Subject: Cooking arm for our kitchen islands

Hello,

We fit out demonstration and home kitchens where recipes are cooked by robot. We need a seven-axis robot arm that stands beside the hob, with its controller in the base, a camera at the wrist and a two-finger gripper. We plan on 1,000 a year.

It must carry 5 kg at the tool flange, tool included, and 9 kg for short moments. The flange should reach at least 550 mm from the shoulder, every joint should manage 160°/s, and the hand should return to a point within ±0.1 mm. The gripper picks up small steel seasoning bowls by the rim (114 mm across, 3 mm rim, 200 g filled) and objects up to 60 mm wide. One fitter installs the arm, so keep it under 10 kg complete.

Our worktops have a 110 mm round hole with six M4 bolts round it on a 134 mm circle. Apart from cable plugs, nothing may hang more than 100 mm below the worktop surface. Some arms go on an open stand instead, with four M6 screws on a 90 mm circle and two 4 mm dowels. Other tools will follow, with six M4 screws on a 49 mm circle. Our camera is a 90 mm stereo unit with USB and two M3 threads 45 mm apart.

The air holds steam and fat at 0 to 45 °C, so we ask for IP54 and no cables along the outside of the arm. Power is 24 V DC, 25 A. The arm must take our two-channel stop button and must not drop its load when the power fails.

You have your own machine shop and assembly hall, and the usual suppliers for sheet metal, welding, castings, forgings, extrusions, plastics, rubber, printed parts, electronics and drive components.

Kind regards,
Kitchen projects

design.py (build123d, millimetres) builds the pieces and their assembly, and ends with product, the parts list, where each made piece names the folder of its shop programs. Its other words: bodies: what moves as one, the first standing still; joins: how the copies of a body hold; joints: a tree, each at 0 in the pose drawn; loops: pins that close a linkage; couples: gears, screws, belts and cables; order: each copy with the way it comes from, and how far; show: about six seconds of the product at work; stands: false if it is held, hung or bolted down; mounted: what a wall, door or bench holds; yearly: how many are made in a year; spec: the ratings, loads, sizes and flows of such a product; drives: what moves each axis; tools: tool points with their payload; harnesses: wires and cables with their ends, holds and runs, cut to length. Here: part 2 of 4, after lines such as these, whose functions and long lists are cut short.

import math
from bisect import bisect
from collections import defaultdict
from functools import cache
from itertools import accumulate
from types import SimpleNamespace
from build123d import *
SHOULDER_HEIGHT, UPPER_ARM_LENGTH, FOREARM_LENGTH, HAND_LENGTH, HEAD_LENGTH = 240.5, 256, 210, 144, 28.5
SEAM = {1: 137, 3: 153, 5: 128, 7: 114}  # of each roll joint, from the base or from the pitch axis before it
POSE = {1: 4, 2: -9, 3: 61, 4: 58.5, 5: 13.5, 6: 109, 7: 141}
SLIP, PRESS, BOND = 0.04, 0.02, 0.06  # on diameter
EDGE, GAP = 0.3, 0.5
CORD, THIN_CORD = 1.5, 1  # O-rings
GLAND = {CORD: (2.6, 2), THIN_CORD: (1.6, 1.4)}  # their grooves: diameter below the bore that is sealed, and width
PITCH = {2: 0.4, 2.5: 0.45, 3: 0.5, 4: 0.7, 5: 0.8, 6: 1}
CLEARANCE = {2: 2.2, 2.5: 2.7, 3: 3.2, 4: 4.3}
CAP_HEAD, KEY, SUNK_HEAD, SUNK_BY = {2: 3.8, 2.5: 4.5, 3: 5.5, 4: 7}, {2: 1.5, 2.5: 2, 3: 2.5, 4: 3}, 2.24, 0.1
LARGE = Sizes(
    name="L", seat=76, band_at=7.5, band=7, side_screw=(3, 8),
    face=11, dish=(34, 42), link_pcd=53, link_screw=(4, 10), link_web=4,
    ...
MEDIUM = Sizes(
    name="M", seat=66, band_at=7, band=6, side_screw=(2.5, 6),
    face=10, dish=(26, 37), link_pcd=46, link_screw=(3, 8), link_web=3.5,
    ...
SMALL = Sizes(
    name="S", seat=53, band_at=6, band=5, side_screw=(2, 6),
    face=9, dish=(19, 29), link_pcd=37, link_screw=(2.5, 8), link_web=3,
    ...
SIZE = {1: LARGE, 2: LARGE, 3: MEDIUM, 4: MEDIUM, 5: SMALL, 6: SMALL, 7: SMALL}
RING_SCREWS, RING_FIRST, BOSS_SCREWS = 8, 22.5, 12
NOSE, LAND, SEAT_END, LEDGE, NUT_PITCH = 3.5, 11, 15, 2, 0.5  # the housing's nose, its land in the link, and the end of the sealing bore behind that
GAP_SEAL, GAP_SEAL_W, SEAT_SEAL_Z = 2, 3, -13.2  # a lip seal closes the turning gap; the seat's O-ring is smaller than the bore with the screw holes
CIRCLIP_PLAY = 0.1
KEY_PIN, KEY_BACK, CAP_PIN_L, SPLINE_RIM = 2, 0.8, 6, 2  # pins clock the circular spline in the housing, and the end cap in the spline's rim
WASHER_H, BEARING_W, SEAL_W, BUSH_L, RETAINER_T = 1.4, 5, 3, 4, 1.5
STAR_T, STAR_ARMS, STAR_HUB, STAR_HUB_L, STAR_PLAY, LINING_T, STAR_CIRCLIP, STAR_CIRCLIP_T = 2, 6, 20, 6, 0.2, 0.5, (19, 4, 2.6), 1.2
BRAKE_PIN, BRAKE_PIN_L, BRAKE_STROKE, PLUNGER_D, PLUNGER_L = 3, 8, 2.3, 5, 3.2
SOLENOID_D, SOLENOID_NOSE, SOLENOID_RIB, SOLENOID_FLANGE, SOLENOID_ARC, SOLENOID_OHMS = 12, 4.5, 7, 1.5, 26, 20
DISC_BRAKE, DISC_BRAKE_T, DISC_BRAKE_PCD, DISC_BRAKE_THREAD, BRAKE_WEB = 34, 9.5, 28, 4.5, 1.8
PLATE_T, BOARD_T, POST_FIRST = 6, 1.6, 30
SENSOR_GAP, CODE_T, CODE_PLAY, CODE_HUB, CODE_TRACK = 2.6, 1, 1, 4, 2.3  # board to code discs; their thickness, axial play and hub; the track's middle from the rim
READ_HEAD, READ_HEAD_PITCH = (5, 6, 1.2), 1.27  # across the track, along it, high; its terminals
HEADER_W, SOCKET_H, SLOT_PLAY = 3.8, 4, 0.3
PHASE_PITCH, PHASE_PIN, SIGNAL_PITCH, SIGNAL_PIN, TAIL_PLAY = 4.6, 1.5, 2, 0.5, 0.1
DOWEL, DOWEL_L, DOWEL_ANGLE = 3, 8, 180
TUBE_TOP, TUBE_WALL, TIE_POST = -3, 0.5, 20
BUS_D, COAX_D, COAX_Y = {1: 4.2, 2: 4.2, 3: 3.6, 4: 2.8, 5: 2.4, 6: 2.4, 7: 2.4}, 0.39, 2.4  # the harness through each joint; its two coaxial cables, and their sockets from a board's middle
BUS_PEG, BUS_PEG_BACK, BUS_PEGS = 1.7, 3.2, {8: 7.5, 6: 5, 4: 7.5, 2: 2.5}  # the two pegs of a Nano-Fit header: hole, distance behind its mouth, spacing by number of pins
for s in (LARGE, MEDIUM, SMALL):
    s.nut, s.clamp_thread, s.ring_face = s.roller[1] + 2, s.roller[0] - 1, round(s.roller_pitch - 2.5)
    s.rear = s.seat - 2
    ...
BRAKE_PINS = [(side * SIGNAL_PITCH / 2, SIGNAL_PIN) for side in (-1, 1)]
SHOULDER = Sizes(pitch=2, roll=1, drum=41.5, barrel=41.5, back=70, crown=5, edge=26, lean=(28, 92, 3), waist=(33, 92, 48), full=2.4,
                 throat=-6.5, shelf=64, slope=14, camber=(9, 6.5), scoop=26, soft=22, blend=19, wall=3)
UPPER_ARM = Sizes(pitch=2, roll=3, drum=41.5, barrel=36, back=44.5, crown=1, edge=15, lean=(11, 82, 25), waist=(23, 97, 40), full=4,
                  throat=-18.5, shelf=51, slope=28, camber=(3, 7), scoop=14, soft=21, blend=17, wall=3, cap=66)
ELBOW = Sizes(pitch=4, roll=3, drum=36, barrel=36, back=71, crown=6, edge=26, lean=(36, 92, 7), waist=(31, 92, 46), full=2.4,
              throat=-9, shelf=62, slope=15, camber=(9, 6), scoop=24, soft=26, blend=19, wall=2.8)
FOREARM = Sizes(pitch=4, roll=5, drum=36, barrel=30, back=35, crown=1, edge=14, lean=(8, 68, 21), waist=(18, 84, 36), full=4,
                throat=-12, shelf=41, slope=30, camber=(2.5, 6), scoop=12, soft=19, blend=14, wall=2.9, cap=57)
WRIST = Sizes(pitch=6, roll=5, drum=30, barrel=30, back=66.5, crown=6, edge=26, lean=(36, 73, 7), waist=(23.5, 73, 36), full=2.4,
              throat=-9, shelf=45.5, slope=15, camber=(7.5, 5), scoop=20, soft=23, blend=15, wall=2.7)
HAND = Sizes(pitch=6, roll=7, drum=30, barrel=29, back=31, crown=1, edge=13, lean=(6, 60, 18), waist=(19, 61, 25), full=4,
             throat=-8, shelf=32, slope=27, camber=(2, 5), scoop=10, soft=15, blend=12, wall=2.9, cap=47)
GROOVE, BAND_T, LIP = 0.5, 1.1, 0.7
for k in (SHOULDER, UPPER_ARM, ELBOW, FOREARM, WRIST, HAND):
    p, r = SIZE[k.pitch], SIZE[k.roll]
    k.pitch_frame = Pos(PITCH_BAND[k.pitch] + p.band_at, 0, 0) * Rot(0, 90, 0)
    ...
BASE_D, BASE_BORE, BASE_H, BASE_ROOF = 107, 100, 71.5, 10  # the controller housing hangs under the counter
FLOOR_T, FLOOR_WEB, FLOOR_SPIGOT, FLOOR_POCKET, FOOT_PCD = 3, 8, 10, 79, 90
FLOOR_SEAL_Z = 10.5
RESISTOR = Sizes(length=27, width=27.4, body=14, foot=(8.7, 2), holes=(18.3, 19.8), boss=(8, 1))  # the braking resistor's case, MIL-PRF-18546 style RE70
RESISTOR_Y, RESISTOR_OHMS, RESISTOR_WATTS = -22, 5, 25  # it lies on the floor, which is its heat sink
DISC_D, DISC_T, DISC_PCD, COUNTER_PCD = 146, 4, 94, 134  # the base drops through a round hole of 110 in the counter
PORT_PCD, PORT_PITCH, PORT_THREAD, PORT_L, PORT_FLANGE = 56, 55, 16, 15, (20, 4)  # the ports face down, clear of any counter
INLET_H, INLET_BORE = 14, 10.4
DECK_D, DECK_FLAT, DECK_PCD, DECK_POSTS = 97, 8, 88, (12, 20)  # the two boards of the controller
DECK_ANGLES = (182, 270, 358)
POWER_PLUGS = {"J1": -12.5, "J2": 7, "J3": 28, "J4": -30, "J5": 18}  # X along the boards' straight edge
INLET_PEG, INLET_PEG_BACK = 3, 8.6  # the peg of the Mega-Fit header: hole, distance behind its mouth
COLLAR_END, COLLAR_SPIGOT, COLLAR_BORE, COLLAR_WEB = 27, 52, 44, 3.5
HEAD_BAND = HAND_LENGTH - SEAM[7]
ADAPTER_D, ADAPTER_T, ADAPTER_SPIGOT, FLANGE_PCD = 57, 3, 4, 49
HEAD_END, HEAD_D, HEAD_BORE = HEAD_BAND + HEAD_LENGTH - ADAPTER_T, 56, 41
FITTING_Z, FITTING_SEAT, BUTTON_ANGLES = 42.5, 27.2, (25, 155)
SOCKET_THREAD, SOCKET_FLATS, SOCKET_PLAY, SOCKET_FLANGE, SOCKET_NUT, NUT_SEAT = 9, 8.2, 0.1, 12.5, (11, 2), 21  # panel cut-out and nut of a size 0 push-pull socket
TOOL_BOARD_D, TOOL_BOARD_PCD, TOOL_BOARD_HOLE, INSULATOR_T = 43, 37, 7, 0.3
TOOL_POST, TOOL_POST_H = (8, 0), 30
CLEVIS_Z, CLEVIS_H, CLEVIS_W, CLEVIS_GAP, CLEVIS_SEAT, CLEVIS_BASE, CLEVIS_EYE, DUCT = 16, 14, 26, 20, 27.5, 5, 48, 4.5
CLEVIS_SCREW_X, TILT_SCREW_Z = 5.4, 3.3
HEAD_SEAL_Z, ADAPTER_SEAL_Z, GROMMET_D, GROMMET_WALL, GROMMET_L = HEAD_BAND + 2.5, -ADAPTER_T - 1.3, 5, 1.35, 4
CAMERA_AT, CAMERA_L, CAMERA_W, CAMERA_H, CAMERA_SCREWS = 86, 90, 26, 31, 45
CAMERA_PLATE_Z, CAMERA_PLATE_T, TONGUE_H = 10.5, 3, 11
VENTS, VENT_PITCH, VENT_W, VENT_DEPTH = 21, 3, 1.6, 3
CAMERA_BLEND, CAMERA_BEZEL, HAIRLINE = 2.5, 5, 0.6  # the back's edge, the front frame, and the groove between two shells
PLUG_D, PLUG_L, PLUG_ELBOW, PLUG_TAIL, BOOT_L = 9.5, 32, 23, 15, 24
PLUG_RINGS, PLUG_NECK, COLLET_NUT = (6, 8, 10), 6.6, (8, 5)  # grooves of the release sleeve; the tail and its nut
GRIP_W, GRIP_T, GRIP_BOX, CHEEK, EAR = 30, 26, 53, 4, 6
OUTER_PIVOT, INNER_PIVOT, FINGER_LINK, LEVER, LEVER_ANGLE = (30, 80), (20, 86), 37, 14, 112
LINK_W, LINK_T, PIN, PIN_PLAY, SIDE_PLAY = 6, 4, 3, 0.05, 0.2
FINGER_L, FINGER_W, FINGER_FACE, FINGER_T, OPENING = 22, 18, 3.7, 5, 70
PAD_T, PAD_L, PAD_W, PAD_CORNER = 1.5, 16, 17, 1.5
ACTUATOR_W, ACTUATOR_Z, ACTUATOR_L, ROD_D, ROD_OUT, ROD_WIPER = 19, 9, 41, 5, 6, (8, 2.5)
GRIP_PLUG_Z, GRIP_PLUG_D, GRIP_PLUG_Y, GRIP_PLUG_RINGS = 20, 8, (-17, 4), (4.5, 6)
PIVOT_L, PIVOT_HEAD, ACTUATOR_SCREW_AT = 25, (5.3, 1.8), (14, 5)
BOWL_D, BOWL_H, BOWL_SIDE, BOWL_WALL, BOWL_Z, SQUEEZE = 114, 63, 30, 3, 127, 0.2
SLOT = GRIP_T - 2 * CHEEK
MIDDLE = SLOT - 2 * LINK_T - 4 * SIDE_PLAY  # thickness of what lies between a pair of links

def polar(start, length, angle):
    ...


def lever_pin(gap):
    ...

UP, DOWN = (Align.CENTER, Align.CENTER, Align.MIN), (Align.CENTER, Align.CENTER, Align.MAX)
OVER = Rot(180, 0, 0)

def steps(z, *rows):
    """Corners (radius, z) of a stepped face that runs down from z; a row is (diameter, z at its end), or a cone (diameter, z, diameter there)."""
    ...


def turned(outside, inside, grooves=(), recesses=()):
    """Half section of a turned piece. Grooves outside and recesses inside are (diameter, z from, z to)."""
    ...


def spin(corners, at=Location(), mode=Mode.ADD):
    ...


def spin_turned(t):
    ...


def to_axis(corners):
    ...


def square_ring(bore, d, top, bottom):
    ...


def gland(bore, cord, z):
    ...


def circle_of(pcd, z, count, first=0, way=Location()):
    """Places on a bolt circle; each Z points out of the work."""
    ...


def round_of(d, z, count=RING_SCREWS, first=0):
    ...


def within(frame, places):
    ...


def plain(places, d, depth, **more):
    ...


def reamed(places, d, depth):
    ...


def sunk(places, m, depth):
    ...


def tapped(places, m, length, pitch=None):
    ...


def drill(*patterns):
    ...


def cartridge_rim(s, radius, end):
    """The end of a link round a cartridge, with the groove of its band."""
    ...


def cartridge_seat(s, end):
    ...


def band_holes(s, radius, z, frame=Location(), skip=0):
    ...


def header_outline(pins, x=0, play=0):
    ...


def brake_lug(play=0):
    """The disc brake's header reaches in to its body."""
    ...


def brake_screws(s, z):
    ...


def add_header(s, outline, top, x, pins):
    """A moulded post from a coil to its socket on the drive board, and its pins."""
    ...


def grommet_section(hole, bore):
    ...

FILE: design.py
def make_tool_grommet():
    with BuildPart() as grommet:
        spin_turned(grommet_section(TOOL_BOARD_HOLE, TOOL_BOARD_HOLE - 0.8))
    return grommet.part


def make_solenoid(s):
    """Coil can, guide nose, curved flange and header. At 24 V its 730 ampere-turns pull the plunger with 1.25 N from the far end of the stroke, or 0.8 N at 80 C; its spring gives 0.3 N."""
    back, front, pole, rib = s.z_back - SOLENOID_FLANGE, s.z_plate + GAP, s.z_pin - BRAKE_PIN_L, math.degrees(SOLENOID_RIB / 2 / s.pin_at)
    with BuildPart() as coil:
        with BuildSketch(Plane.XY.offset(back)):
            SlotArc(Edge.make_circle(s.pin_at, start_angle=-SOLENOID_ARC, end_angle=SOLENOID_ARC), 5.6)
        extrude(amount=SOLENOID_FLANGE, dir=(0, 0, 1))
        spin(to_axis(steps(front, (SOLENOID_D - SLIP, back))), Pos(s.pin_at, 0, 0))
        with BuildSketch(Plane.XY.offset(front)):  # the nose is a hardened rib along the star wheel's way, which backs the pin against its blow from either side
            SlotArc(Edge.make_circle(s.pin_at, start_angle=-rib, end_angle=rib), SOLENOID_NOSE)
        extrude(amount=s.z_pin - front, dir=(0, 0, 1))
        spin(to_axis(steps(s.z_pin, (BRAKE_PIN + SLIP, pole + PLUNGER_L + BRAKE_STROKE), (PLUNGER_D + 2 * SLIP, pole))), Pos(s.pin_at, 0, 0), Mode.SUBTRACT)
        drill(sunk(brake_screws(s, back), 2, SOLENOID_FLANGE))
        add_header(s, header_outline(BRAKE_PINS, s.coil_r), s.z_back, s.coil_r, BRAKE_PINS)
    return coil.part


def make_brake_pin():
    with BuildPart() as pin:
        spin_turned(turned(steps(BRAKE_PIN_L, (BRAKE_PIN, PLUNGER_L), (PLUNGER_D, 0)), steps(BRAKE_PIN_L, (0, 0))))
    return pin.part


def make_disc_brake():
    s, z = SMALL, SMALL.z_collar
    with BuildPart() as body:  # its magnet is bored to take the rear bearing
        spin_turned(turned(steps(z, (DISC_BRAKE, z - DISC_BRAKE_T)), steps(z, (s.bearing_od - 3, s.z_rear_bearing), (s.bearing_od, z - DISC_BRAKE_T)), recesses=[(28, z - 1, z - 2.2)]))
        add_header(s, brake_lug(), s.z_plate, s.coil_r, BRAKE_PINS)
        with Locations((0, 0, z - DISC_BRAKE_T)):  # room for the motor's code disc
            Cylinder(DISC_BRAKE / 2 + 1, SOCKET_H, align=DOWN, mode=Mode.SUBTRACT)
        drill(plain(brake_screws(s, z - DISC_BRAKE_T), 2, DISC_BRAKE_THREAD))
    return body.part


def make_brake_disc():
    s, z = SMALL, SMALL.z_collar
    with BuildPart() as disc:
        spin_turned(turned(steps(z, (s.collar, z - 1.1), (27, z - 2.1), (s.collar, s.z_rear_bearing)), steps(z, (s.shaft, s.z_rear_bearing))))
    return disc.part


def make_motor_encoder_ring(s):
    top = s.z_rear_bearing - BEARING_W
    with BuildPart() as disc:  # its hub centres on the journal and is the rear bearing's lock nut; two holes take the pin spanner
        spin_turned(turned(steps(top, (s.collar, s.z_shaft_end + 0.8), (s.motor_code, s.z_ring)), steps(top, (s.shaft, s.z_shaft_end), (s.output_code + 1, s.z_ring))))
        drill(plain(circle_of(s.output_code - 2.5, s.z_shaft_end, 2, 90, OVER), 1.6, 1))
    return disc.part


def make_output_encoder_ring(s):
    top = s.z_ring + CODE_HUB
    with BuildPart() as disc:  # its hub stops on the end of the cable tube
        spin_turned(turned(steps(top, (s.tube + 1.2, s.z_ring + CODE_T), (s.output_code, s.z_ring)), steps(top, (s.tube + SLIP, s.z_tube), (s.tube - 2 * TUBE_WALL, s.z_ring))))
    return disc.part


def read_heads(s):
    """Each stands under the middle of its track, with its Y along the tangent."""
    return [Rot(0, 0, angle) * Pos(disc / 2 - CODE_TRACK, 0, s.z_board) for angle, disc in zip(s.head_angles, (s.output_code, s.motor_code))]


def read_head_terminals():
    """Half holes in its two ends, numbered anticlockwise as seen from the code disc."""
    return [(end * i * READ_HEAD_PITCH, -end * READ_HEAD[1] / 2) for end in (1, -1) for i in (-1, 0, 1)]


def make_read_head():
    across, along_track, high = READ_HEAD
    with BuildPart() as head:  # a carrier, and the sensor with its light under glass
        Box(across, along_track, high / 2, align=UP)
        Box(across - 1, along_track - 2, high, align=UP)
        with Locations(*read_head_terminals()):
            Hole(0.25)
    return head.part


# ---------------------------------------------------------------- standard parts
def make_screw(kind, m, length):
    r, tip = m / 2, [(m / 2, 0.12 * m - length), (0.38 * m, -length), (0, -length)]
    top, head = {"Cap": (m, [(CAP_HEAD[m] / 2 - 0.1 * m, m), (CAP_HEAD[m] / 2, 0.9 * m), (CAP_HEAD[m] / 2, 0), (r, 0)]),
                 "Sunk": (0, [(SUNK_HEAD * r, 0), (r, (1 - SUNK_HEAD) * r)]),
                 "Set": (0, [(r, 0)]),
                 "Button": (0.55 * m, [(0.4 * m, 0.55 * m), (0.75 * m, 0.35 * m), (0.95 * m, 0.08 * m), (0.95 * m, 0), (r, 0)])}[kind]
    with BuildPart() as screw:
        spin([(0, top), *head, *tip])
        with BuildSketch(Plane.XY.offset(top)):
            RegularPolygon(KEY[m] / 2 * {"Cap": 1, "Set": 0.6}.get(kind, 0.8), 6, major_radius=False)
        extrude(amount=-0.45 * m, mode=Mode.SUBTRACT)
    return screw.part


def make_pin(d, length):
    with BuildPart() as pin:
        Cylinder(d / 2, length, align=UP)
        chamfer(pin.edges().filter_by(GeomType.CIRCLE), d / 10)
    return pin.part


def make_nut(m, flats, height):
    with BuildPart() as nut:
        with BuildSketch():
            RegularPolygon(flats / 2, 6, major_radius=False, rotation=30)
        extrude(amount=height)
        Hole(m / 2)
    return nut.part


STANDOFF = {2: (4, 3, 4), 2.5: (5, 4, 6), 3: (5.5, 6, 7), 4: (7, 6, 8)}  # across flats, stud, depth of thread


def make_standoff(m, length):
    flats, stud, depth = STANDOFF[m]
    with BuildPart() as post:
        with BuildSketch():
            RegularPolygon(flats / 2, 6, major_radius=False, rotation=30)
        extrude(amount=length)
        Cylinder(m / 2, stud, align=DOWN)
        with Locations((0, 0, length)):
            Hole(m / 2, depth)
    return post.part


# ---------------------------------------------------------------- base
def base_section():
    s, lift = LARGE, lambda corners: [(r, z + SEAM[1]) for r, z in corners]
    rim, seat = lift(cartridge_rim(s, SHOULDER.barrel, -GAP / 2)), lift(cartridge_seat(s, -GAP / 2))
    return turned(steps(rim[0][1], (2 * SHOULDER.barrel, BASE_H), (BASE_D, FLOOR_T)),
                  seat[:-1] + steps(seat[-1][1], (s.seal_bore, BASE_H - BASE_ROOF), (BASE_BORE, FLOOR_T))[1:],
                  grooves=[(2 * rim[-1][0], rim[-2][1], rim[-1][1])])


def deck_posts(z):
    return [Rot(0, 0, a) * Pos(DECK_PCD / 2, 0, z) * OVER for a in DECK_ANGLES]


def floor_screws(d):
    return round_of(d, FLOOR_T + 3.5, 6, 30)


def base_holes():
    wall = (BASE_D - BASE_BORE) / 2
    return (band_holes(LARGE, SHOULDER.barrel, SEAM[1] - LARGE.band_at), sunk(floor_screws(BASE_D), 2.5, wall),
            tapped(circle_of(DISC_PCD, BASE_H, RING_SCREWS, RING_FIRST), 3, 6.1), tapped(deck_posts(BASE_H - BASE_ROOF), 3, STANDOFF[3][1]))


def make_base():
    with BuildPart() as base:
        spin_turned(base_section())
        drill(*base_holes())
    return base.part


def base_floor_section():
    top = FLOOR_T + FLOOR_SPIGOT
    return turned(steps(top, (BASE_BORE - 2 * SLIP, FLOOR_T), (BASE_D, 0)), steps(top, (FLOOR_POCKET, FLOOR_WEB), (0, 0)), grooves=[gland(BASE_BORE, CORD, FLOOR_SEAL_Z)])


PORT = {name: Rot(0, 0, 90 + i * PORT_PITCH) * Pos(PORT_PCD / 2, 0, 0) * OVER for i, name in enumerate(("Button", "Stop", "Power", "Ethernet", "Camera"), -2)}
RESISTOR_SEAT = Pos(0, RESISTOR_Y, FLOOR_WEB)


def resistor_screws(z):
    return [Pos(side * RESISTOR.holes[0] / 2, side * RESISTOR.holes[1] / 2, z) for side in (-1, 1)]


def base_floor_holes():
    button, *sockets = PORT.values()
    return (tapped(floor_screws(BASE_BORE), 2.5, 4.6), tapped(circle_of(FOOT_PCD, 0, 4, 45, OVER), 6, 7), reamed(circle_of(FOOT_PCD, 0, 2, 0, OVER), 4, 7),
            tapped(sockets, PORT_THREAD, FLOOR_WEB, 1.5), tapped([button], PORT_THREAD, FLOOR_WEB, 1), tapped(within(RESISTOR_SEAT, resistor_screws(0)), 3, 4))


def make_base_floor():
    with BuildPart() as floor:
        spin_turned(base_floor_section())
        drill(*base_floor_holes())
    return floor.part


def make_braking_resistor():
    r, (foot_l, foot_t), (boss_d, boss_l) = RESISTOR, RESISTOR.foot, RESISTOR.boss
    with BuildPart() as resistor:
        Box(r.length, r.body, r.body, align=UP)
        fillet(resistor.edges().filter_by(Axis.X).group_by(Axis.Z)[-1], r.body / 4)
        with Locations(*[(side * (r.length - foot_l) / 2, side * r.width / 4) for side in (-1, 1)]):
            Box(foot_l, r.width / 2, foot_t, align=UP)
        with Locations((0, 0, r.body / 2)):
            Cylinder(boss_d / 2, r.length + 2 * boss_l, rotation=(0, 90, 0))
        with Locations(*resistor_screws(foot_t)):
            Hole(CLEARANCE[3] / 2)
    return resistor.part


def counter_disc_outline():
    with BuildSketch() as disc:
        Circle(DISC_D / 2)
        Circle(SHOULDER.barrel + 0.5, mode=Mode.SUBTRACT)
    return disc.sketch


def counter_disc_holes():
    return sunk(circle_of(DISC_PCD, DISC_T, RING_SCREWS, RING_FIRST), 3, DISC_T), tapped(circle_of(COUNTER_PCD, DISC_T, 6), 4, DISC_T)


def make_counter_disc():
    with BuildPart() as disc:
        extrude(counter_disc_outline(), DISC_T)
        drill(*counter_disc_holes())
    return disc.part


def deck_outline():
    """Both controller boards, seen from their parts, which face the floor."""
    with BuildSketch() as board:
        Circle(DECK_D / 2)
        with Locations((0, -DECK_FLAT)):
            Rectangle(DECK_D, DECK_D, align=(Align.CENTER, Align.MAX), mode=Mode.SUBTRACT)
    return board.sketch


def make_deck_board(bus=False):
    with BuildPart() as board:
        extrude(deck_outline(), BOARD_T)
        with Locations(*[(p.position.X, -p.position.Y) for p in deck_posts(0)]):
            Hole(CLEARANCE[3] / 2)
        if bus:
            for ref, pins in (("J3", LARGE.bus_pins[0]), ("J5", len(RESISTOR_PINS))):
                with Locations((POWER_PLUGS[ref], BUS_PEG_BACK - DECK_FLAT)), GridLocations(BUS_PEGS[pins], 0, 2, 1):
                    Hole(BUS_PEG / 2)
            with Locations((POWER_PLUGS["J1"], INLET_PEG_BACK - DECK_FLAT)):
                Hole(INLET_PEG / 2)
    return board.part


def make_socket_shell():
    with BuildPart() as shell:  # panel socket in an M16 x 1.5 thread; IEC 61076-2 M12, female
        spin_turned(turned(steps(PORT_FLANGE[1], (PORT_FLANGE[0], 0), (PORT_THREAD, -PORT_L)), steps(PORT_FLANGE[1], (12, -PORT_L))))
    return shell.part


def make_inlet_shell():
    with BuildPart() as shell:  # IEC 61076-2-111 M12, male: the supply cord's nut screws onto the M12 x 1 barrel
        spin_turned(turned(steps(INLET_H, (12, PORT_FLANGE[1]), (PORT_FLANGE[0], 0), (PORT_THREAD, -PORT_L)), steps(INLET_H, (INLET_BORE, -PORT_L))))
    return shell.part


def make_inlet_insert():
    floor = INLET_H - 10
    with BuildPart() as insert:
        spin(to_axis(steps(floor, (INLET_BORE, -PORT_L))))
        with Locations(*circle_of(5.6, floor, 4, 45)):
            Cylinder(0.75, 7.5, align=UP)
        with BuildSketch(Plane.XY.offset(floor)):  # the L key
            Polygon((5.2, 0.9), (3.6, 0.9), (3.6, 0.1), (4.3, 0.1), (4.3, -1.3), (5.2, -1.3), align=None)
            Circle(INLET_BORE / 2, mode=Mode.INTERSECT)
        extrude(amount=9.5)
    return insert.part


def make_socket_insert(pins):
    with BuildPart() as insert:
        spin(to_axis(steps(3.5, (8.4, -5), (12, -PORT_L))))
        with Locations((4.2, 0, 3.5)):
            Box(1, 0.9, 8.5, align=DOWN, mode=Mode.SUBTRACT)
        with Locations(*circle_of(5, 3.5, 4, 45), *[(0, 0, 3.5)] * (pins - 4)):
            Hole(0.5, 8)
    return insert.part


def make_usb_insert():
    with BuildPart() as insert:
        spin(to_axis(steps(PORT_FLANGE[1], (12, -PORT_L))))
        with BuildSketch(Plane.XY.offset(PORT_FLANGE[1])):  # USB Type-C receptacle
            SlotOverall(8.34, 2.56)
            Rectangle(6.69, 0.7, mode=Mode.SUBTRACT)
        extrude(amount=-6.2, mode=Mode.SUBTRACT)
    return insert.part


def make_button(d, depth):
    with BuildPart() as button:
        spin(to_axis(steps(1.5, (d + 0.8, 0.7, d + 2.4), (d + 2.4, 0), (d, -depth))))
        spin([(d / 2 - 1.6, 1.5), (d / 2, 1.5), (d / 2, 0.7), (d / 2 - 1.6, 0.7)], mode=Mode.SUBTRACT)
    return button.part


def make_button_lamp(d):
    with BuildPart() as lamp:
        spin([(d / 2 - 1.6, 1.6), (d / 2, 1.6), (d / 2, 0.7), (d / 2 - 1.6, 0.7)])
    return lamp.part


# ---------------------------------------------------------------- tool head
CLEVIS_FOOT = Pos(0, -CLEVIS_SEAT, CLEVIS_Z) * Rot(90, 0, 0)
SPOT_FACES = [(angle, 15) for angle in BUTTON_ANGLES] + [(90, SOCKET_FLANGE + 1)]
*BUTTONS, TOOL_SOCKET = FITTINGS = [Rot(0, 0, angle) * Pos(FITTING_SEAT, 0, FITTING_Z) * Rot(0, 90, 0) for angle, _ in SPOT_FACES]
SPIGOT_END, NUT_SEAT_END = HEAD_BAND + 4.2, FITTING_Z + 8


def camera_collar_section():
    s = SMALL
    return turned(steps(SPIGOT_END, (COLLAR_SPIGOT - 3 * SLIP, COLLAR_END), (2 * HAND.barrel, GAP / 2)),
                  steps(SPIGOT_END, (COLLAR_BORE, s.face + COLLAR_WEB), (s.dish[1] + 2, s.face), (s.seat, GAP / 2)),
                  grooves=[(2 * (HAND.barrel - GROOVE), s.band_at + s.band / 2, s.band_at - s.band / 2), gland(COLLAR_SPIGOT, THIN_CORD, HEAD_SEAL_Z)])


def clevis_screws(height):
    return [CLEVIS_FOOT * Pos(side * CLEVIS_SCREW_X, 0, height) for side in (-1, 1)]


def camera_collar_holes():
    return (band_holes(SMALL, HAND.barrel, SMALL.band_at), tapped(round_of(COLLAR_SPIGOT, HEAD_BAND), 2, (COLLAR_SPIGOT - COLLAR_BORE) / 2),
            tapped(circle_of(TOOL_BOARD_PCD, SMALL.face + COLLAR_WEB, 3, 90), 2, COLLAR_WEB), tapped(clevis_screws(0), 2.5, 6.6), plain([CLEVIS_FOOT], DUCT, 6))


def make_camera_collar():
    with BuildPart() as collar:
        spin_turned(camera_collar_section())
        with Locations(CLEVIS_FOOT):
            Box(2 * CLEVIS_W, CLEVIS_H + 0.2, 5, align=UP, mode=Mode.SUBTRACT)
        drill(*camera_collar_holes())
    return collar.part


def tool_head_section():
    return turned(steps(HEAD_END, (HEAD_D, SPIGOT_END + 0.8, 2 * HAND.barrel), (2 * HAND.barrel, HEAD_BAND + SMALL.band / 2), (2 * (HAND.barrel - GROOVE), COLLAR_END)),
                  steps(HEAD_END, (HEAD_BORE, SPIGOT_END + 0.2), (COLLAR_SPIGOT, COLLAR_END)))


def tool_head_holes():
    return tapped(circle_of(FLANGE_PCD, HEAD_END, 6), 4, 7), tapped(BUTTONS, 12, 8, 0.75), band_holes(SMALL, HAND.barrel, HEAD_BAND)


def socket_cutout():
    """Its two flats set the socket's key, and so the way that the elbow plug points."""
    with BuildSketch() as hole:
        Circle((SOCKET_THREAD + SOCKET_PLAY) / 2)
        Rectangle(2 * SOCKET_THREAD, SOCKET_FLATS + SOCKET_PLAY, mode=Mode.INTERSECT)
        fillet(hole.vertices(), 1.6)
    return hole.sketch


def nut_seat_outline():
    """A flat in the bore, under the socket's nut."""
    with BuildSketch() as seat:
        with Locations((0, NUT_SEAT)):
            RectangleRounded(SOCKET_NUT[0] + 8.5, 12, 3.2, align=(Align.CENTER, Align.MAX))
    return seat.sketch


def make_tool_head():
    with BuildPart() as head:
        spin_turned(tool_head_section())
        for place, (_, d) in zip(FITTINGS, SPOT_FACES):
            with Locations(place):
                Cylinder(d / 2, 3, align=UP, mode=Mode.SUBTRACT)
        extrude(Plane(TOOL_SOCKET) * socket_cutout(), -10, mode=Mode.SUBTRACT)
        extrude(nut_seat_outline(), NUT_SEAT_END, mode=Mode.SUBTRACT)
        drill(*tool_head_holes())
    return head.part


def make_tool_board():
    with BuildPart() as board:
        Cylinder(TOOL_BOARD_D / 2, BOARD_T, align=UP)
        Hole(TOOL_BOARD_HOLE / 2)
        with PolarLocations(TOOL_BOARD_PCD / 2, 3, 90):
            Hole(CLEARANCE[2] / 2)
        with Locations(TOOL_POST):
            Hole(CLEARANCE[3] / 2)
    return board.part


def make_camera_grommet():
    with BuildPart() as grommet:  # squeezed by a quarter between the collar's duct and the camera's lead
        Cylinder(GROMMET_D / 2, GROMMET_L, align=DOWN)
        Hole(GROMMET_D / 2 - GROMMET_WALL)
    return grommet.part


def tilt_screws(x):
    return [Pos(side * x, -CLEVIS_EYE, CLEVIS_Z + z) * Rot(0, side * 90, 0) for side in (-1, 1) for z in (-TILT_SCREW_Z, TILT_SCREW_Z)]


def camera_clevis_outline():
    """Seen along X: Y across, Z up."""
    with BuildSketch() as side:
        with Locations((-CLEVIS_EYE, CLEVIS_Z)):
            Circle(CLEVIS_H / 2)
            Rectangle(CLEVIS_EYE - CLEVIS_SEAT, CLEVIS_H, align=(Align.MIN, Align.CENTER))
    return side.sketch


def camera_clevis_gap():
    with BuildSketch() as gap:
        with Locations((0, -CLEVIS_SEAT - CLEVIS_BASE)):
            Rectangle(CLEVIS_GAP, CLEVIS_EYE, align=(Align.CENTER, Align.MAX))
    return gap.sketch


def camera_clevis_holes():
    return sunk(tilt_screws(CLEVIS_W / 2), 2, (CLEVIS_W - CLEVIS_GAP) / 2), plain(clevis_screws(CLEVIS_BASE), CLEARANCE[2.5], CLEVIS_BASE + 0.5), plain([CLEVIS_FOOT * OVER], DUCT, CLEVIS_BASE + 0.5)


def make_camera_clevis():
    with BuildPart() as clevis:
        extrude(Plane.YZ * camera_clevis_outline(), CLEVIS_W / 2, both=True)
        extrude(camera_clevis_gap(), 2 * CLEVIS_Z, mode=Mode.SUBTRACT)
        drill(*camera_clevis_holes())
    return clevis.part


def camera_tongue_outline():
    with BuildSketch() as tongue:
        with Locations((0, -CLEVIS_SEAT - CLEVIS_BASE - 4)):
            Rectangle(CLEVIS_GAP - SLIP, CAMERA_AT - CAMERA_W / 2 - 0.5 - CLEVIS_SEAT - CLEVIS_BASE - 4, align=(Align.CENTER, Align.MAX))
    return tongue.sketch


def camera_plate_outline():
    with BuildSketch() as plate:
        with Locations((0, -CAMERA_AT)):
            SlotOverall(CAMERA_SCREWS + 20, CAMERA_W - 4)
            Rectangle(CLEVIS_GAP - SLIP, CAMERA_AT - CLEVIS_SEAT - CLEVIS_BASE - 4, align=(Align.CENTER, Align.MIN))
        fillet(plate.vertices().filter_by(lambda v: abs(v.X) < CLEVIS_GAP and -CAMERA_AT < v.Y < -CLEVIS_EYE), 10)
    return plate.sketch


def camera_plate_holes():
    return (sunk([Pos(side * CAMERA_SCREWS / 2, -CAMERA_AT, CAMERA_PLATE_Z) * OVER for side in (-1, 1)], 3, CAMERA_PLATE_T),
            tapped(tilt_screws(CLEVIS_GAP / 2), 2, 3.6), plain([CLEVIS_FOOT * Pos(0, 0, CLEVIS_BASE + 4) * OVER], DUCT, CAMERA_AT - CAMERA_W / 2 - CLEVIS_SEAT - CLEVIS_BASE - 4))


def make_camera_plate():
    with BuildPart() as plate:
        extrude(camera_plate_outline().moved(Pos(0, 0, CAMERA_PLATE_Z)), CAMERA_PLATE_T, dir=(0, 0, 1))
        extrude(camera_tongue_outline().moved(Pos(0, 0, CAMERA_PLATE_Z)), TONGUE_H)
        drill(*camera_plate_holes())
    return plate.part


def make_camera():
    with BuildPart() as camera:
        with BuildSketch():
            SlotOverall(CAMERA_L, CAMERA_W)
        extrude(amount=CAMERA_H)
        fillet(camera.edges().group_by(Axis.Z)[0], CAMERA_BLEND)
        chamfer(camera.edges().group_by(Axis.Z)[-1], HAIRLINE)
        with BuildSketch(Plane.XY.offset(CAMERA_H - CAMERA_BEZEL)):
            SlotOverall(CAMERA_L + 1, CAMERA_W + 1)
            SlotOverall(CAMERA_L - HAIRLINE, CAMERA_W - HAIRLINE, mode=Mode.SUBTRACT)
        extrude(amount=-HAIRLINE, mode=Mode.SUBTRACT)
        with BuildSketch(Plane.XY.offset(CAMERA_H)):
            SlotOverall(CAMERA_L - 3, CAMERA_W - 3)
        extrude(amount=-1.5, mode=Mode.SUBTRACT)
        with GridLocations(CAMERA_SCREWS, 0, 2, 1):
            Cylinder(1.5, 6, align=UP, mode=Mode.SUBTRACT)
        with GridLocations(VENT_PITCH, CAMERA_W - VENT_DEPTH, VENTS, 2):
            Box(VENT_W, VENT_DEPTH, VENT_DEPTH, align=UP, mode=Mode.SUBTRACT)
    return camera.part


def make_camera_glass():
    with BuildPart() as glass:
        with BuildSketch(Plane.XY.offset(CAMERA_H)):
            SlotOverall(CAMERA_L - 3, CAMERA_W - 3)
        extrude(amount=-1.5)
        with Locations(*[(x, 0, CAMERA_H) for x in (-32.5, -17.5, 11.5, 32.5)]):  # colour lens, imager, projector, imager
            Hole(4, 0.6)
    return glass.part


def make_tool_socket():
    with BuildPart() as socket:
        spin_turned(turned(steps(2, (SOCKET_FLANGE, 0), (SOCKET_THREAD, -10)), steps(2, (7, -6), (0, -10))))
        spin(steps(0.8, (SOCKET_THREAD, 0), (SOCKET_THREAD + 2.5, 0.8)), mode=Mode.SUBTRACT)  # for its O-ring
        with GridLocations(0, SOCKET_FLATS + 1, 1, 2):
            Box(SOCKET_THREAD, 1, 10, align=DOWN, mode=Mode.SUBTRACT)
    return socket.part


def make_socket_seal():
    with BuildPart() as seal:
        Torus((SOCKET_THREAD + THIN_CORD) / 2, THIN_CORD / 2)
    return seal.part


def make_tool_plug():
    with BuildPart() as plug:
        spin(to_axis(steps(2 + PLUG_L, (PLUG_D - 1, PLUG_L + 1, PLUG_D + 1), (PLUG_D + 1, PLUG_ELBOW - 3), (PLUG_D - 1, PLUG_ELBOW - 5), (PLUG_D, 2), (7, -6))))
        for z in (*PLUG_RINGS, PLUG_L - 1.5):  # the last is the seam of its end cap
            spin(steps(z + HAIRLINE, (PLUG_D - HAIRLINE, z), (PLUG_D + 2, z + HAIRLINE)), mode=Mode.SUBTRACT)
        spin(to_axis(steps(PLUG_TAIL, (COLLET_NUT[0], PLUG_TAIL - COLLET_NUT[1]), (PLUG_NECK, 0))), Pos(0, 0, 2 + PLUG_ELBOW) * Rot(0, -90, 0))
    return plug.part


def make_plug_boot():
    with BuildPart() as boot:
        Cone(4.3, 2.8, BOOT_L, align=UP)
    return boot.part


# ---------------------------------------------------------------- gripper; its flat pieces lie in XY, with Y toward the finger tips
def gripper_feet(way):
    return [Pos(x, 0, z) * way for x in (-11, 11) for z in (-8, 5)]


GRIP_FLAT = Rot(90, 0, 0)


def gripper_adapter_section():
    return turned(steps(0, (ADAPTER_D, -ADAPTER_T), (HEAD_BORE - SLIP, -ADAPTER_T - ADAPTER_SPIGOT)), steps(0, (0, -ADAPTER_T - ADAPTER_SPIGOT)),
                  grooves=[gland(HEAD_BORE, THIN_CORD, ADAPTER_SEAL_Z)])


def gripper_adapter_holes():
    return plain(circle_of(FLANGE_PCD, 0, 6), CLEARANCE[4], ADAPTER_T + 0.5), sunk(within(Pos(0, 0, -ADAPTER_T - ADAPTER_SPIGOT) * GRIP_FLAT, gripper_feet(Rot(90, 0, 0))), 3, ADAPTER_T + ADAPTER_SPIGOT)


def make_gripper_adapter():
    with BuildPart() as adapter:
        spin_turned(gripper_adapter_section())
        drill(*gripper_adapter_holes())
    return adapter.part

def cheek_outline():
    (x, y), w = OUTER_PIVOT, GRIP_W / 2
    half = [(w, 0), (w, y - 15), (x + EAR, y - 4), (x + EAR, y + 3.5), (INNER_PIVOT[0] + 1, INNER_PIVOT[1] + 5.5)]
    with BuildSketch() as cheek:
        Polygon(*half, *[(-a, b) for a, b in half[::-1]], align=None)
        fillet(cheek.vertices().filter_by(lambda v: v.Y > y - 5), EAR - 0.5)
        fillet(cheek.vertices().filter_by(lambda v: abs(v.Y - y + 15) < 0.01), 20)
    return cheek.sketch


def gripper_pocket():
    with BuildSketch() as pocket:
        with Locations((0, ACTUATOR_Z + ACTUATOR_L / 2)):
            RectangleRounded(ACTUATOR_W + 0.1, ACTUATOR_L + 0.1, 3.2)
    return pocket.sketch


def pivots(z):
    return [Pos(side * x, y, z) for side in (-1, 1) for x, y in (OUTER_PIVOT, INNER_PIVOT)]


def cover_screws(z):
    return [Pos(side * (GRIP_W + ACTUATOR_W) / 4, y, z) for side in (-1, 1) for y in (ACTUATOR_Z + 1, GRIP_BOX - 4)]


GRIP_PLUG = Pos(GRIP_W / 2, GRIP_PLUG_Z, 0) * Rot(0, 90, 0)
ACTUATOR_SCREW, ACTUATOR_THREAD = (Pos(w / 2, *ACTUATOR_SCREW_AT) * Rot(0, 90, 0) for w in (GRIP_W, ACTUATOR_W))


def gripper_body_holes():
    return (reamed(pivots(-SLOT / 2), PIN - PRESS, CHEEK), tapped(cover_screws(SLOT / 2), 2, 4.1), tapped(gripper_feet(Rot(90, 0, 0)), 3, 5.5),
            plain([GRIP_PLUG], 6, (GRIP_W - ACTUATOR_W) / 2 + 0.5), sunk([ACTUATOR_SCREW], 2.5, (GRIP_W - ACTUATOR_W) / 2))


def make_gripper_body():
    with BuildPart() as body:
        extrude(cheek_outline().moved(Pos(0, 0, -GRIP_T / 2)), CHEEK, dir=(0, 0, 1))
        Box(GRIP_W, GRIP_BOX, SLOT, align=(Align.CENTER, Align.MIN, Align.CENTER))
        extrude(gripper_pocket(), SLOT / 2, both=True, mode=Mode.SUBTRACT)
        with Locations((0, GRIP_BOX, -ROD_D / 2 - 1)):  # the rod drops into this notch
            Box(ROD_D + 2, 10, SLOT, align=UP, mode=Mode.SUBTRACT)
        drill(*gripper_body_holes())
    return body.part


def gripper_cover_holes():
    return reamed(pivots(GRIP_T / 2), PIN + PIN_PLAY, CHEEK), sunk(cover_screws(GRIP_T / 2), 2, CHEEK)


def make_gripper_cover():
    with BuildPart() as cover:
        extrude(cheek_outline().moved(Pos(0, 0, SLOT / 2)), CHEEK, dir=(0, 0, 1))
        drill(*gripper_cover_holes())
    return cover.part


def make_pivot_pin():
    """A smooth journal for the outer links, pressed into the body up to its head."""
    with BuildPart() as pin:
        Cylinder(PIN / 2, PIVOT_L, align=DOWN)
        chamfer(pin.edges().sort_by(Axis.Z)[0], EDGE)
        with BuildSketch(Plane.XZ):
            with BuildLine():
                Polyline((0, PIVOT_HEAD[1]), (0, 0), (PIVOT_HEAD[0] / 2, 0))
                TangentArc((0, PIVOT_HEAD[1]), (PIVOT_HEAD[0] / 2, 0), tangent=(1, 0))
            make_face()
        revolve(axis=Axis.Z)
    return pin.part


def finger_link_outline(lever):
    with BuildSketch() as link:
        SlotCenterPoint((0, FINGER_LINK / 2), (0, 0), LINK_W)
        if lever:
            SlotCenterPoint(polar((0, 0), LEVER / 2, -LEVER_ANGLE), (0, 0), LINK_W)
            fillet(link.vertices().sort_by_distance((*polar((0, 0), LINK_W / 2, -LEVER_ANGLE / 2), 0))[0], 3.5)
    return link.sketch


def finger_link_holes(lever):
    tight = [Pos(0, FINGER_LINK, LINK_T)] + [Pos(*polar((0, 0), LEVER, -LEVER_ANGLE), LINK_T)] * lever
    return reamed([Pos(0, 0, LINK_T)], PIN + PIN_PLAY, LINK_T), reamed(tight, PIN - PRESS, LINK_T)


def make_finger_link(lever):
    with BuildPart() as link:
        extrude(finger_link_outline(lever), LINK_T, dir=(0, 0, 1))
        drill(*finger_link_holes(lever))
    return link.part


def link_spacer_section():
    return square_ring(PIN + 0.2, LINK_W, MIDDLE / 2 + SIDE_PLAY, -MIDDLE / 2 - SIDE_PLAY)


def make_link_spacer():
    with BuildPart() as spacer:
        spin_turned(link_spacer_section())
    return spacer.part


KNUCKLE = (OUTER_PIVOT[0] - INNER_PIVOT[0], OUTER_PIVOT[1] - INNER_PIVOT[1])
BLADE_ROOT = 4.5


def finger_outline():
    """From the inner link's pin; the pad faces -X."""
    (x, y), back = KNUCKLE, FINGER_T - FINGER_FACE
    with BuildSketch() as finger:
        Polygon((-FINGER_FACE, FINGER_L), (-FINGER_FACE, -2), (x + 1, y - 4.8), (x + 4.8, y + 1.2), (back, BLADE_ROOT), (back, FINGER_L - 3), (back - 2, FINGER_L), align=None)
        fillet(finger.vertices().filter_by(lambda v: v.Y < BLADE_ROOT + 1), 3.2)
    return finger.sketch


def finger_holes():
    return (reamed([Pos(0, 0, MIDDLE / 2), Pos(*KNUCKLE, MIDDLE / 2)], PIN + PIN_PLAY, MIDDLE),)


def make_finger():
    with BuildPart() as finger:
        extrude(finger_outline(), FINGER_W / 2, both=True)
        with Locations((0, BLADE_ROOT, (FINGER_W + MIDDLE) / 2), (0, BLADE_ROOT, -(FINGER_W + MIDDLE) / 2)):
            Box(2 * FINGER_L, FINGER_L, FINGER_W, align=(Align.CENTER, Align.MAX, Align.CENTER), mode=Mode.SUBTRACT)
        drill(*finger_holes())
    return finger.part


def make_finger_pad():
    with BuildPart() as pad:
        with BuildSketch():
            RectangleRounded(PAD_W, PAD_L, PAD_CORNER)
        extrude(amount=PAD_T)
    return pad.part


CROSSHEAD_STEM = round(lever_pin(0)[1] - ACTUATOR_Z - ACTUATOR_L - ROD_OUT)
CROSSHEAD_SLOT = (INNER_PIVOT[0] - LEVER - 0.5, round(lever_pin(0)[0] + 0.7))


def crosshead_outline():
    with BuildSketch() as tee:
        RectangleRounded(2 * CROSSHEAD_SLOT[1] + 7, 8, 3)
        Rectangle(7, CROSSHEAD_STEM, align=(Align.CENTER, Align.MAX))
        fillet(tee.vertices().filter_by(lambda v: abs(v.X) < 4 and -5 < v.Y < 0), 3.2)
    return tee.sketch


def crosshead_slots():
    with BuildSketch() as slots:
        with GridLocations(sum(CROSSHEAD_SLOT), 0, 2, 1):
            SlotCenterToCenter(CROSSHEAD_SLOT[1] - CROSSHEAD_SLOT[0], PIN + 2 * PIN_PLAY)
    return slots.sketch


def crosshead_holes():
    return (tapped([Pos(0, -CROSSHEAD_STEM, 0) * Rot(90, 0, 0)], 3, 6),)


def make_crosshead():
    with BuildPart() as tee:
        extrude(crosshead_outline(), MIDDLE / 2, both=True)
        extrude(crosshead_slots(), MIDDLE, both=True, mode=Mode.SUBTRACT)
        drill(*crosshead_holes())
    return tee.part


def make_actuator():
    with BuildPart() as case:
        with BuildSketch():
            with Locations((0, ACTUATOR_Z + ACTUATOR_L / 2)):
                RectangleRounded(ACTUATOR_W, ACTUATOR_L, 3.3)
        extrude(amount=SLOT / 2, both=True)
        with Locations(Pos(0, ACTUATOR_Z + ACTUATOR_L, 0) * Rot(-90, 0, 0)):
            Hole(ROD_D / 2 + 0.03, 26)
            Hole(ROD_WIPER[0] / 2, ROD_WIPER[1])
        with Locations(GRIP_PLUG):
            Cylinder(2.5, 9, align=DOWN, mode=Mode.SUBTRACT)
        drill(plain([ACTUATOR_THREAD], 2.5, 4))
    return case.part


def make_rod_wiper():
    r, (d, w) = ROD_D / 2, ROD_WIPER
    with BuildPart() as wiper:  # flush with the actuator's face, its lip outward
        spin([(r, w - 0.3), (r + 0.4, w), (r + 0.8, 0.8), (r + 1, 0.8), (r + 1, w), (d / 2, w), (d / 2, 0), (r + 0.4, 0)])
    return wiper.part


def make_actuator_rod():
    with BuildPart() as rod:
        spin(to_axis(steps(6, (3, 0), (ROD_D, -25 - ROD_OUT))))
    return rod.part


def make_gripper_plug():
    with BuildPart() as plug:
        spin(to_axis(steps(GRIP_PLUG_D / 2 + 1, (7, 0), (5.9, -5), (5, -9))))
        elbow = Pos(0, 0, GRIP_PLUG_D / 2 + 1) * Rot(0, -90, 0)
        spin(to_axis(steps(-GRIP_PLUG_Y[0], (GRIP_PLUG_D - 2, 11), (GRIP_PLUG_D - 1, 7), (GRIP_PLUG_D, -GRIP_PLUG_Y[1]))), elbow)
        for z in GRIP_PLUG_RINGS:
            spin(steps(z + HAIRLINE, (GRIP_PLUG_D - HAIRLINE, z), (GRIP_PLUG_D + 1, z + HAIRLINE)), elbow, mode=Mode.SUBTRACT)
    return plug.part


def make_bowl():
    r, t = BOWL_D / 2, BOWL_WALL
    with BuildPart() as bowl:  # double-walled; from its rim toward its foot
        with BuildSketch(Plane.XZ):
            with BuildLine():
                Polyline((r - t, BOWL_SIDE), (r - t, 0), (r, 0), (r, BOWL_SIDE - 1), (r - 0.8, BOWL_SIDE))
                TangentArc((r - 0.8, BOWL_SIDE), (0.6 * r, BOWL_H - 4), tangent=(0, 1))
                Polyline((0.6 * r, BOWL_H - 4), (0.56 * r, BOWL_H), (0, BOWL_H), (0, BOWL_H - 4 - t), (0.58 * r, BOWL_H - 4 - t))
                TangentArc((r - t, BOWL_SIDE), (0.58 * r, BOWL_H - 4 - t), tangent=(0, 1))
            make_face()
        revolve(axis=Axis.Z)
    return bowl.part


# ---------------------------------------------------------------- where everything sits
LINKS = ["base", "shoulder", "upper arm", "elbow", "forearm", "wrist", "hand", "tool"]
SHELL = {1: SHOULDER, 2: UPPER_ARM, 3: ELBOW, 4: FOREARM, 5: WRIST, 6: HAND}
FIXED, OUTPUT, LINK_AT = {}, {}, {}  # frames of each cartridge's housing and output, and of each link
BASE = frame = Pos(0, 0, INLET_H)  # the inlet is the lowest point
for j, length in ((1, SHOULDER_HEIGHT), (3, UPPER_ARM_LENGTH), (5, FOREARM_LENGTH), (7, HAND_LENGTH)):
    FIXED[j] = frame * Pos(0, 0, SEAM[j]) * Rot(0, 0, 90 * (j == 1))
    OUTPUT[j] = frame * Pos(0, 0, SEAM[j]) * Rot(0, 0, POSE[j])
    if j < 7:
        LINK_AT[j] = frame * Pos(0, 0, length) * Rot(0, 0, POSE[j])
        FIXED[j + 1] = LINK_AT[j] * SHELL[j].pitch_frame
        OUTPUT[j + 1] = FIXED[j + 1] * Rot(0, 0, POSE[j + 1])
        frame = LINK_AT[j] * Rot(POSE[j + 1], 0, 0)
        LINK_AT[j + 1] = frame * Rot(0, 180, 0)
TOOL = OUTPUT[7]
FLANGE = TOOL * Pos(0, 0, HEAD_END + ADAPTER_T)
GRIPPER = FLANGE * GRIP_FLAT
POWER_Z = BASE_H - BASE_ROOF - DECK_POSTS[0]
CONTROL_Z = POWER_Z - BOARD_T - DECK_POSTS[1]
TOOL_BOARD_Z = SMALL.face + COLLAR_WEB + INSULATOR_T

PLACES, BODIES, PIECES = defaultdict(list), defaultdict(list, base=[]), {}
JOINS, JOINTS, COUPLES, DRIVES, LOOPS, ORDER = [], [], [], [], [], []


def point(frame, x=0, y=0, z=0):
    return [round(v, 4) for v in (frame * Pos(x, y, z)).position]


def way(frame, x=0, y=0, z=1):
    return [round(v, 7) for v in (frame * Pos(x, y, z)).position - frame.position]


def copy(piece, body, *places):
    """Adds copies of a piece to a body, and gives their names."""
    names = [f"{piece}-{len(PLACES[piece]) + i + 1}" for i in range(len(places))]
    PLACES[piece] += places
    BODIES[body] += names
    return names


def put(order, names, frame=None, travel=40):
    """A step of assembly: the copies come down the frame's Z."""
    order.append({"put": names, **({"from": way(frame), "travel": travel} if frame else {})})
    return names[0]


def group(order, name):
    order.append({"group": name, "steps": []})
    return order[-1]["steps"]


def screw_in(order, body, kind, size, places, black=False):
    # Every screw, like the bearing and clamp nuts, goes in with medium threadlocker, which also seals threads and cones; it has no join of its own
    piece = f"{'Black ' + kind.lower() if black else kind} screw M{size[0]}x{size[1]}"
    high_tensile = any((kind, size) in (("Sunk", s.gear_screw), ("Cap", s.boss_screw), ("Cap", s.link_screw)) for s in SIZE.values())
    PIECES[piece] = {"bought": f"{dict(Cap='ISO4762', Sunk='ISO10642', Button='ISO7380', Set='ISO4026')[kind]} M{size[0]}x{size[1]}", "finish": "blackened steel" if black or high_tensile else "stainless steel"}
    names = copy(piece, body, *[p * Pos(0, 0, -SUNK_BY * (kind == "Sunk")) for p in places])
    if kind == "Button":  # in from the side, under the gripper's links
        order += [{"put": [name], "path": [way(p, z=size[1] + 2), way(p, x=40, z=0)]} for name, p in zip(names, places)]
    elif all(Vector(way(p)).dot(Vector(way(places[0]))) > 0.999 for p in places):
        put(order, names, places[0], size[1] + 60)
    else:
        for name, place in zip(names, places):
            put(order, [name], place, size[1] + 10)
    return names[-1]


def stand_off(order, body, m, length, places):
    flats, stud, depth = STANDOFF[m]
    PIECES[f"Standoff M{m}x{length}"] = bought(f"male-female hexagon standoff M{m} x {length} + {stud}, {flats} across flats, brass", "brass", "brass", round(0.0073 * flats ** 2 * length, 1),
                                              threads=[thread(True, m, 0, -stud), thread(False, m, length, length - depth)])
    return put(order, copy(f"Standoff M{m}x{length}", body, *places), places[0], 70)


def fit_seal(order, piece, body, bore, cord, place, travel=40):
    PIECES[piece] = {"bought": f"ORING {bore - GLAND[cord][0]:g}x{cord}", "material": "rubber NBR"}
    return put(order, copy(piece, body, place), place, travel)


def thread(male, d, start, end, pitch=None, x=0, y=0):
    return {"male": male, "d": d, "pitch": pitch or PITCH[d], "from": [x, y, start], "to": [x, y, end]}


def bought(name, material, finish, grams, **more):
    return {"bought": name, "material": material, "finish": finish, "grams": grams, **more}


def circlip(d, groove, t):
    return bought(f"shaft circlip DIN 471 {d} x {t}, groove {groove} x {t + CIRCLIP_PLAY:g}", "spring steel", "blackened spring steel", round(0.05 * d * t, 1), flexible=True)


def made(material, finish, *names, **more):
    PIECES.update({name: {"folder": name.lower().replace(" ", "_"), "material": material, "finish": finish, **more} for name in names})


def joint(name, kind, on, moves, frame, **more):
    JOINTS.append({"name": name, "type": kind, "on": on, "moves": moves, "at": point(frame), "axis": way(frame), **more})


WHITE, BLACK = "#f1f0ec paint", "#1c1d1f anodised aluminium"
made("aluminium A356", WHITE, "Shoulder", "Upper arm", "Elbow", "Forearm", "Wrist", "Hand")
made("aluminium 6061-T6", WHITE, "Base")
made("aluminium 6061-T6", "aluminium", "Base floor", "Camera collar", "Tool head", "Camera clevis", "Camera plate", "Gripper adapter")
made("aluminium 6061-T6", BLACK, "Gripper body", "Gripper cover", "Finger", "Link spacer")
made("aluminium 7075-T6", BLACK, "Outer link", "Inner link", "Crosshead")
made("mild steel S235", "#a9adb0 paint", "Counter disc")
made("ABS", "#202226 plastic", "Shoulder cap", "Elbow cap", "Wrist cap")
made("silicone", "black rubber", "Band L", "Band M", "Band S", "Tool band", "Finger pad")
made("acetal (POM)", "white plastic", "Tie plate")
made("stainless steel 303", "blackened steel", "Pivot pin")
made("FR4", "green", "Power board", "Controller board", "Tool board")
for d, lengths in ((PIN, (DOWEL_L, SLOT - 2, GRIP_T)), (KEY_PIN, (LARGE.key[0], SMALL.key[0], CAP_PIN_L))):
    PIECES.update({f"Pin {d}x{length}": {"bought": f"ISO2338 {d}x{length}", "finish": "stainless steel"} for length in lengths})

for s in (LARGE, MEDIUM, SMALL):
    n = s.name
    made("aluminium 7075-T6", "#62635e anodised aluminium", f"Housing {n}", threads=[thread(False, s.nut, NOSE, 0.9, NUT_PITCH)])  # hard anodised, for the gap seal's lip
    made("aluminium 7075-T6", "aluminium", f"Bearing nut {n}", threads=[thread(True, s.nut, NOSE - 0.2, 0, NUT_PITCH)])
    made("aluminium 7075-T6", "aluminium", f"Output flange {n}", threads=[thread(True, s.clamp_thread, -s.roller[2], s.z_boss, NUT_PITCH)])
    made("steel C45", "blackened steel", f"Clamp nut {n}", threads=[thread(False, s.clamp_thread, -s.roller[2], -s.roller[2] - s.clamp_t, NUT_PITCH)])
    made("aluminium 6061-T6", "aluminium", f"End cap {n}", f"Brake plate {n}")
    made("alloy steel 42CrMo4", "blackened steel", f"Motor shaft {n}", threads=[thread(True, s.shaft, s.z_tail, s.z_shaft_end, NUT_PITCH)])
    made("stainless steel 304", "stainless steel", f"Cable tube {n}")
    made("FR4", "green", f"Drive board {n}")
    roller = "sealed crossed roller output bearing {} x {} x {}, preloaded, class P5, {} kN".format(*s.roller, s.roller_kn)
    # Flexsplines and cams have catalogue sizes. The cams' hubs, the flangeless circular splines, 24 V windings, encoder kits and brakes are made to order by their suppliers.
    gear = f"strain wave reducer, short cup component set {s.gear}, flangeless, hollow, {s.ratio} to 1, {s.rated} N m"
    motor = f"frameless torque motor {s.motor} x {s.stack}, bore {s.rotor_bore}, {s.motor_nm} N m, 24 V winding with thermistor and pin header"
    PIECES.update({
        f"Crossed roller outer ring {n}": bought(roller, "bearing steel", "ground steel", s.roller_grams[0]),
        f"Crossed roller inner ring {n}": bought(roller, "bearing steel", "ground steel", s.roller_grams[1]),
        f"Circular spline {n}": bought(gear, "alloy steel", "grey steel", s.gear_grams[0]),
        f"Flexspline {n}": bought(gear, "alloy steel", "bright steel", s.gear_grams[1]),
        f"Wave generator {n}": bought(gear, "bearing steel", "bright steel", s.gear_grams[2]),
        f"Stator {n}": bought(motor, "laminated silicon steel", "steel", s.motor_grams[0]),
        f"Windings {n}": bought(motor, "copper, potted", "copper", s.motor_grams[1]),
        f"Rotor {n}": bought(motor, "steel ring with neodymium magnets", "nickel", s.motor_grams[2]),
        f"Bearing outer ring {n}": {"bought": f"BEARING {s.bearing}"},
        f"Bearing inner ring {n}": {"bought": f"BEARING {s.bearing}"},
        f"Lip seal {n}": bought(f"rotary shaft seal {s.shaft} x {s.shaft + 6} x {SEAL_W}, type G, nbr", "rubber NBR", "black rubber", 1),
        f"Gap seal {n}": bought(f"thin-section rotary shaft seal {s.seat - 2 * GAP_SEAL} x {s.seat} x {GAP_SEAL_W}, fkm with a PTFE-faced lip", "rubber FKM", "black rubber", round(0.02 * s.seat, 1)),
        f"Wave washer {n}": bought(f"wave spring washer for bearing {s.bearing}, {s.washer.t} thick, {s.washer.free} high when free, 35 N at {WASHER_H}", "spring steel", "bright steel", 0.2, flexible=True),
        f"Tube seal {n}": bought(f"rotary shaft seal {s.tube} x {s.tube + 4} x {SEAL_W}, type G, nbr", "rubber NBR", "black rubber", 0.5),
        f"Cable funnel {n}": bought(f"flared nylon end bush for a {s.tube - 1} mm bore", "PA6", "white plastic", 0.1),
        f"Board grommet {n}": bought(f"slit cable grommet for a {s.tube - 2 * TUBE_WALL:g} mm hole, {BOARD_T} mm panel", "silicone", "black rubber", 0.2),
        f"Tube bush {n}": bought(f"polymer sleeve bush {s.tube} x {s.tube + 2} x {BUSH_L}", "acetal (POM)", "#d8c878 plastic", 0.2),
        f"Motor encoder ring {n}": bought(f"absolute reflective code disc on a threaded hub, {s.motor_code} x {s.shaft}", "aluminium", "chrome", 5,
                                          threads=[thread(False, s.shaft, s.z_tail - NUT_PITCH, s.z_shaft_end, NUT_PITCH)]),
        f"Output encoder ring {n}": bought(f"absolute reflective code disc on a hub, {s.output_code} x {s.tube}", "aluminium", "chrome", 1)})
    if s.pin_at:
        made("steel C45", "blackened steel", f"Star wheel {n}", f"Bearing retainer {n}")
        solenoid = f"brake solenoid {SOLENOID_D} mm on a flange of radius {s.pin_at}, 24 V, 0.7 W to hold and 29 W for 0.1 s to release, spring-extended locking pin in a guide of 35 HRC, stroke {BRAKE_STROKE}, with pin header"
        PIECES.update({
            f"Brake solenoid {n}": bought(solenoid, "steel, copper", "zinc steel", 9),
            f"Brake pin {n}": bought(solenoid, "hardened steel", "bright steel", 0.8),
            f"Friction washer {n}": bought(f"friction lining washer {STAR_HUB + STAR_PLAY} x {s.spring.d} x {LINING_T}", "phenolic laminate", "#5a4632 plastic", 0.6),
            f"Disc spring {n}": bought(f"ball bearing disc spring {s.spring.d} x {STAR_HUB + 2 * STAR_PLAY} x {s.spring.t}, {s.spring.free} high when free, {s.spring.newtons} N",
                                       "spring steel", "blackened spring steel", round(0.12 * s.spring.d * s.spring.t, 1), flexible=True)})
PIECES["Star circlip"] = circlip(STAR_HUB, STAR_CIRCLIP[0], STAR_CIRCLIP_T)
PIECES["Disc brake"] = bought(f"spring-applied brake 0.3 N m, made to order, 24 V, 1 W to hold and 6 W to release, bore 12, {DISC_BRAKE} x {DISC_BRAKE_T}, with pin header", "steel, copper", "zinc steel", 37,
                              threads=[thread(False, 2, z, z + DISC_BRAKE_THREAD, x=x, y=y) for x, y, z in map(point, brake_screws(SMALL, SMALL.z_back + BRAKE_WEB))])
PIECES["Brake disc"] = bought(PIECES["Disc brake"]["bought"], "steel with linings", "black", 3)
PIECES["Narrow board grommet M"] = PIECES["Board grommet M"] | {"bought": f"{PIECES['Board grommet M']['bought']}, {BUS_D[4]} mm bore"}
READ_HEAD_PINS = ["CS", "MOSI", "MISO", "SCLK", "GND", "+3V3"]  # ordered with its terminals as on a Pmod type 2 (SPI) port
PIECES["Read head"] = bought(f"surface-mount optical read head of the absolute encoder kit, made to order, 3.3 V, terminals 1 to 6: {', '.join(READ_HEAD_PINS)}", "FR4, glass", "black plastic", 0.1)
PIECES["Motor socket"] = bought(f"socket strip, three {PHASE_PIN} mm power contacts of 20 A and two signal contacts", "pa66, brass", "black plastic", 0.6)
PIECES["Brake socket"] = bought(f"socket strip, two contacts at {SIGNAL_PITCH} mm, 2 A", "pa66, brass", "black plastic", 0.2)
